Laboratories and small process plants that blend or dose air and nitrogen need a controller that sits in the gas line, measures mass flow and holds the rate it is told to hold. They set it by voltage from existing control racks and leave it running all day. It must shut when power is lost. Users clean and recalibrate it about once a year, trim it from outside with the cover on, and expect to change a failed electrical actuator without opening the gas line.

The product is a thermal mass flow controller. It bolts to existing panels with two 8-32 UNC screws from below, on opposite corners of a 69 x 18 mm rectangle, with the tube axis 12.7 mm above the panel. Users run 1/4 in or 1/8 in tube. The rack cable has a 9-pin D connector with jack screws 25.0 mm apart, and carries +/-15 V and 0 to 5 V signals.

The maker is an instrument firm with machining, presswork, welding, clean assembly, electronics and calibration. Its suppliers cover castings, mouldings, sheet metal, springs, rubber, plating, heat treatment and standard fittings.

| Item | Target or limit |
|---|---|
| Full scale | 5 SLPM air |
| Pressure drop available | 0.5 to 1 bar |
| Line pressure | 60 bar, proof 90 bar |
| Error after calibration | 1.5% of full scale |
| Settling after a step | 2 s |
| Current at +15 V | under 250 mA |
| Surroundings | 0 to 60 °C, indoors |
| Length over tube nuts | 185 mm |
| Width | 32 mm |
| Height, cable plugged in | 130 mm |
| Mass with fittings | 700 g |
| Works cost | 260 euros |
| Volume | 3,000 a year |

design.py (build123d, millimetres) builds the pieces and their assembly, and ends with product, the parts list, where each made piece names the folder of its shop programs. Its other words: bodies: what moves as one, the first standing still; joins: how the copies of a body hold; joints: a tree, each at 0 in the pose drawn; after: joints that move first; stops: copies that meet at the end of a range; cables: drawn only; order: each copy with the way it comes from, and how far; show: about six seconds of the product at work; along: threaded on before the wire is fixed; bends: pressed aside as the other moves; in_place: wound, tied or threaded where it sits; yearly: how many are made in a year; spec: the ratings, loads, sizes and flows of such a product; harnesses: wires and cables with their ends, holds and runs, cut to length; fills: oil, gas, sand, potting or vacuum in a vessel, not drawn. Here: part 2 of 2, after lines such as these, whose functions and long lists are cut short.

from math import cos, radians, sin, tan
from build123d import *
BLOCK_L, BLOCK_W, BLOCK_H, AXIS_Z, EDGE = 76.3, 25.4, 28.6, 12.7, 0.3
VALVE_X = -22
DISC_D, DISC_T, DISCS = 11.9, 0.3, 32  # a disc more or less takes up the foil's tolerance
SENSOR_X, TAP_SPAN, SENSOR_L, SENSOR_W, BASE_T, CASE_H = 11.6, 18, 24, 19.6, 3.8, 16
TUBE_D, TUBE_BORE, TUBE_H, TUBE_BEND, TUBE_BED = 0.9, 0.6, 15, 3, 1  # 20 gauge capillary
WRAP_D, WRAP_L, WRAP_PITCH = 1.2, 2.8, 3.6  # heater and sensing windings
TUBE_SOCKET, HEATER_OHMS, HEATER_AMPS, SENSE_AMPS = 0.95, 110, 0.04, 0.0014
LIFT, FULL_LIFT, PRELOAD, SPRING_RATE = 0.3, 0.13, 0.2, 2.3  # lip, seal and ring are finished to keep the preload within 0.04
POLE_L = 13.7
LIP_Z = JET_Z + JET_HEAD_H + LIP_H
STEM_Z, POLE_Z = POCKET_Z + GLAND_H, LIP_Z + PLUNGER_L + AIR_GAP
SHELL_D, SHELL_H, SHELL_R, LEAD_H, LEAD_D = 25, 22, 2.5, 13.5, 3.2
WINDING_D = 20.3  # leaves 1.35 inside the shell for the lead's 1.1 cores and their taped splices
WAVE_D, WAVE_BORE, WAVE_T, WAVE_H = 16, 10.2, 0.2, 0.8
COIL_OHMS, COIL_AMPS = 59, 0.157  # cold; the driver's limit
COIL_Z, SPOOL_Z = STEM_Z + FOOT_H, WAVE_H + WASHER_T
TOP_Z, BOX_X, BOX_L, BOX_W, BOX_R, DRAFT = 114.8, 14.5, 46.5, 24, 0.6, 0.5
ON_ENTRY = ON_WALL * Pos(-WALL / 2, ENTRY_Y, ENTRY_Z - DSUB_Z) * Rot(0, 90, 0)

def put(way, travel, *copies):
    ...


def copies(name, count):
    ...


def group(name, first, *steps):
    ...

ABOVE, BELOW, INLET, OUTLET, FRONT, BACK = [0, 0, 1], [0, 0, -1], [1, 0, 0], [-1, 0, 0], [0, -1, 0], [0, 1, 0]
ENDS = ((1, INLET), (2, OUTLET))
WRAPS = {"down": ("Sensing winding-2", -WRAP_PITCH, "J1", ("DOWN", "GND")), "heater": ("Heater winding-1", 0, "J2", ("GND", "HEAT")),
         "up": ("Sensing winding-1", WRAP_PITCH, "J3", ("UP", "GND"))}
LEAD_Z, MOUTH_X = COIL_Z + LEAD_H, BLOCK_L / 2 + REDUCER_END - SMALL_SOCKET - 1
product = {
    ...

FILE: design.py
    "joins": [
        ["Capillary-1", "Sensor base-1", "weld"],  # pulsed laser, round the tube's ends on the underside
        ["Pole-1", "Stem tube-1", "braze"],  # nickel filler, in vacuum; it fills the whole lap
        *[[spring, "Spacer ring-1", "weld"] for spring in copies("Flat spring", 2)],  # laser spots, in a centring jig
        ["Inlet screen-1", "Retainer-1", "press"],
        *[[limiter, "Housing-1", "press"] for limiter in copies("Compression limiter", 4)],
        *[[wrap, "Capillary-1", "glue"] for wrap in ("Heater winding-1", *copies("Sensing winding", 2))],  # polyimide varnish
        *[[f"Sensor case-{n}", "Capillary-1", "glue"] for n in (1, 2)],  # silver-filled epoxy
        *[[f"Insulation pad-{n}", f"Sensor case-{n}", "glue"] for n in (1, 2)],  # silicone
        ["Seat seal-1", "Plunger-1", "overmould"],  # vulcanised into the tip
        ["Valve winding-1", "Bobbin-1", "glue"],  # varnish
        *[[piece, "Flux washer-1", "glue"] for piece in ("Bobbin-1", "Coil shell-1")],  # the epoxy that pots winding and lead
        ["D connector-1", "Control board-1", "solder"],
        *[[f"Large ferrule-{n}", f"Reducer-{n}", "crimp"] for n in (1, 2)],  # swaged by its nut
        ["Front ferrule-1", "Supply tube-1", "crimp"],
    ],
    "joints": [{"name": "valve", "type": "slide", "on": "frame", "moves": "plunger", "at": [VALVE_X, 0, LIP_Z], "axis": ABOVE, "range": [0, LIFT]}],
    "stops": [{"joint": "valve", "at": 0, "between": ["Seat seal-1", "Orifice-1"]},
              {"joint": "valve", "at": LIFT, "between": ["Plunger-1", "Stem tube-1"]}],  # the spring's hub lies between them
    "bends": [[spring, "Plunger-1"] for spring in copies("Flat spring", 2)],  # their hubs are spot-welded to its collar in the same jig
    "fills": [{"in": "Coil shell-1", "of": "potting epoxy", "litres": 0.0016}],
    "order": [
        group("wound tube", "Capillary-1",  # wound and varnished while straight; the legs are bent afterwards
              {"put": ["Heater winding-1", *copies("Sensing winding", 2)], "in_place": "wound"}),
        group("sensor", "Sensor base-1",
              put(ABOVE, 10, "@wound tube"),
              group("back half", "Sensor case-1", put(FRONT, 10, "Insulation pad-1")), put(BACK, 15, "@back half"),
              put(ABOVE, 10, "Terminal board-1"),
              put(ABOVE, 25, *copies("Terminal board screw", 2)),  # the windings' ends are soldered now, from the open front
              group("front half", "Sensor case-2", put(BACK, 10, "Insulation pad-2")), put(FRONT, 15, "@front half"),
              put(ABOVE, 25, *copies("Case screw", 2))),
        group("stem", "Stem tube-1", put(ABOVE, 10, "Pole-1")),
        group("armature", "Plunger-1", put(BELOW, 5, "Seat seal-1"),  # the seal is moulded in
              put(ABOVE, 20, "Flat spring-1"), put(BELOW, 5, "Spacer ring-1"), put(BELOW, 5, "Flat spring-2")),
        group("jet", "Orifice-1", put(BELOW, 5, "Orifice O-ring-1")),
        *[group(f"fitting {n}", f"Port fitting-{n}", {"put": [f"Port O-ring-{n}"], "in_place": "opened"}) for n in (1, 2)],  # over a thimble
        group("pack", "Laminar disc-1",  # on a three-bladed loading fork, which keeps the bridges in line
              *[put(INLET, 5, disc) for disc in copies("Laminar disc", DISCS)[1:]]),
        {"put": ["Block-1"]},
        put(INLET, 35, "@pack"),
        put(INLET, 25, "Retainer-1"),
        put(INLET, 15, "Inlet screen-1"),
        *[put(way, 15, f"@fitting {n}") for n, way in ENDS],
        put(ABOVE, 10, *copies("Tap O-ring", 2)),
        put(ABOVE, 10, "@sensor"),
        put(ABOVE, 30, *copies("Sensor screw", 4)),
        put(ABOVE, 15, "@jet"),
        put(ABOVE, 15, "@armature"),
        put(ABOVE, 20, "Stem O-ring-1"),
        put(ABOVE, 25, "@stem"),  # 15 N m, with thread lock outside the seal
        group("lower case", "Housing-1", put(BELOW, 5, *copies("Compression limiter", 4))), put(ABOVE, 30, "@lower case"),
        put(ABOVE, 90, *copies("Housing screw", 4)),
        group("electronics", "Control board-1", put(FRONT, 10, "D connector-1")), put([1, 0, tan(radians(DRAFT))], 60, "@electronics"),
        put(OUTLET, 10, *copies("Jack post", 2)),
        group("spool", "Bobbin-1", {"put": ["Valve winding-1"], "in_place": "wound"}),
        # The lead is threaded through grommet and mouth, spliced to the winding, and drawn back as the spool goes in; then it is potted
        group("coil", "Coil shell-1", put(OUTLET, 10, "Grommet-1"), put(BELOW, 25, "@spool"), put(BELOW, 10, "Flux washer-1")),
        put(ABOVE, 30, "Wave washer-1"),
        {"put": ["@coil"], "path": [[0, 0, POLE_Z + POLE_L - COIL_Z - WAVE_H + 0.05], [-6, 0, 0], [0, 0, 10]]},  # past the lower jack post
        put(ABOVE, 10, "Coil nut-1"),  # 2 N m
        put(OUTLET, 10, "Entry grommet-1"),  # bonded on the lead; it follows the plug into the hole
        put(ABOVE, 70, "Cover-1"),
        put(INLET, 10, "Cover screw-1"),
        *[put(way, 20, f"{name}-{n}") for n, way in ENDS
          for name in ("Large ferrule", "Large tube nut", "Reducer", "Front ferrule", "Back ferrule", "Small tube nut")],
        put(INLET, 20, "Supply tube-1"),
    ],
    "harnesses": [
        *[{"name": f"Winding ends, {name}", "after": "Terminal board screw-2",
           "ends": {"wrap": {"on": wrap, "by": "lead", "at": [SENSOR_X + x, 0, BLOCK_H + TUBE_H + WRAP_D / 2], "out": ABOVE,
                             "row": INLET, "pitch": WRAP_PITCH / 2},
                    "pads": {"board": "Terminal board-1", "ref": ref, "out": BELOW}},
           "runs": [["wrap", 4.3, "pads"]],
           "wires": [[net, f"wrap.{n}", f"pads.{n}", "AWG40 brown", HEATER_AMPS if name == "heater" else SENSE_AMPS]
                     for n, net in enumerate(nets, 1)]}
          for name, (wrap, x, ref, nets) in WRAPS.items()],
        {"name": "Sensor lead", "after": "Jack post-2",
         "ends": {"pads": {"board": "Terminal board-1", "ref": "J4", "out": ABOVE, "after": "Terminal board-1"},
                  "plug": {"board": "Control board-1", "ref": "J2"}},
         "runs": [["pads", 22, "plug"]],
         "wires": [["DOWN", "pads.1", "plug.1", "AWG28 blue PTFE", SENSE_AMPS], ["UP", "pads.4", "plug.2", "AWG28 yellow PTFE", SENSE_AMPS],
                   ["+5V", "pads.3", "plug.3", "AWG28 red PTFE", HEATER_AMPS],
                   ["GND", "pads.2", "plug.4", "AWG28 black PTFE", HEATER_AMPS + 2 * SENSE_AMPS]]},
        {"name": "Coil lead", "after": "Coil nut-1",
         "ends": {"coil": {"on": "Valve winding-1", "by": "lead", "at": [VALVE_X - WINDING_D / 2, 0, LEAD_Z], "out": OUTLET},
                  "plug": {"board": "Control board-1", "ref": "J3", "fitted_in_place": True}},  # on the bench, once the lead is through both grommets
         "holds": {"relief": {"by": "Grommet-1", "at": [VALVE_X - SHELL_D / 2 - 1, 0, LEAD_Z], "along": OUTLET},
                   "entry": {"by": "Entry grommet-1", "at": list(ON_ENTRY.position), "along": INLET, "after": "Entry grommet-1"}},
         "runs": [["coil", 3.4, "relief", 72.5, [-46, 0, 48], [-49.5, 1.5, 62], [-44, 3, 70], [-35, 4, 73], [-22, 4.5, 71], "entry", 32, "plug"]],
         "cables": [{"kind": "2x0.14 cable", "d": LEAD_D, "from": "coil", "to": "plug",
                     "cores": [["VCC", "1", "1", "red", COIL_AMPS], ["VALVE", "2", "2", "black", COIL_AMPS]]}]},
    ],
    "spec": {
        "size": [None, None, TOP_Z], "grams": 630, "range_c": [-10, 70], "meets": ["air", "N2"],
        "volts": 15, "watts": 3.2,  # it also takes 2 mA at -15 V
        "bar": 69,  # line pressure; orifice and loop are sized for a drop of 0.5 bar across the valve, 2 bar at most
        "wetted": ["Block-1", *copies("Laminar disc", DISCS), "Retainer-1", "Inlet screen-1", "Sensor base-1", "Capillary-1", "Orifice-1",
                   "Spacer ring-1", "Plunger-1", "Seat seal-1", "Flat spring-1", "Stem tube-1", "Pole-1", "Orifice O-ring-1", "Stem O-ring-1",
                   *[copy for name in ("Port fitting", "Large ferrule", "Reducer", "Front ferrule", "Port O-ring", "Tap O-ring")
                     for copy in copies(name, 2)]],
        "mates": [["Block-1", "MFC foot"],  # only its axis height and hole places: the block is shorter and tapped 8-32
                  ["Block-1", "8-32"],
                  *[["Block-1", "9/16-18", [way[0] * BLOCK_L / 2, 0, AXIS_Z], way] for _, way in ENDS],
                  *[[f"Port fitting-{n}", "7/16-20"] for n in (1, 2)], *[[f"Reducer-{n}", "5/16-24"] for n in (1, 2)]],
        "flows": [{"of": "air", "bar": 69, "in": [MOUTH_X, 0, AXIS_Z], "out": [-MOUTH_X, 0, AXIS_Z],
                   "open": {"valve": LIFT}, "shut": {"valve": 0}}],
        "loads": [{"in": copy, "bar": 69} for copy in ("Block-1", "Stem tube-1", "Capillary-1")],
        # The solenoid at its weakest (valve shut, air of 70 C) against springs at full scale, the plunger's weight and 0.5 bar
        "work": [{"drive": "valve", "by": "motor", "out": "valve", "travel": FULL_LIFT,
                  "newtons": round(SPRING_RATE * (PRELOAD + FULL_LIFT) + 0.05 + 0.08, 2), "rated": 1}],
        "hot": {"Heater winding-1": 100},  # in air of 40 C
    },
    "show": [{"move": {"valve": lift}, "seconds": 1.5} for lift in (LIFT / 4, LIFT, LIFT / 4, 0)],
}
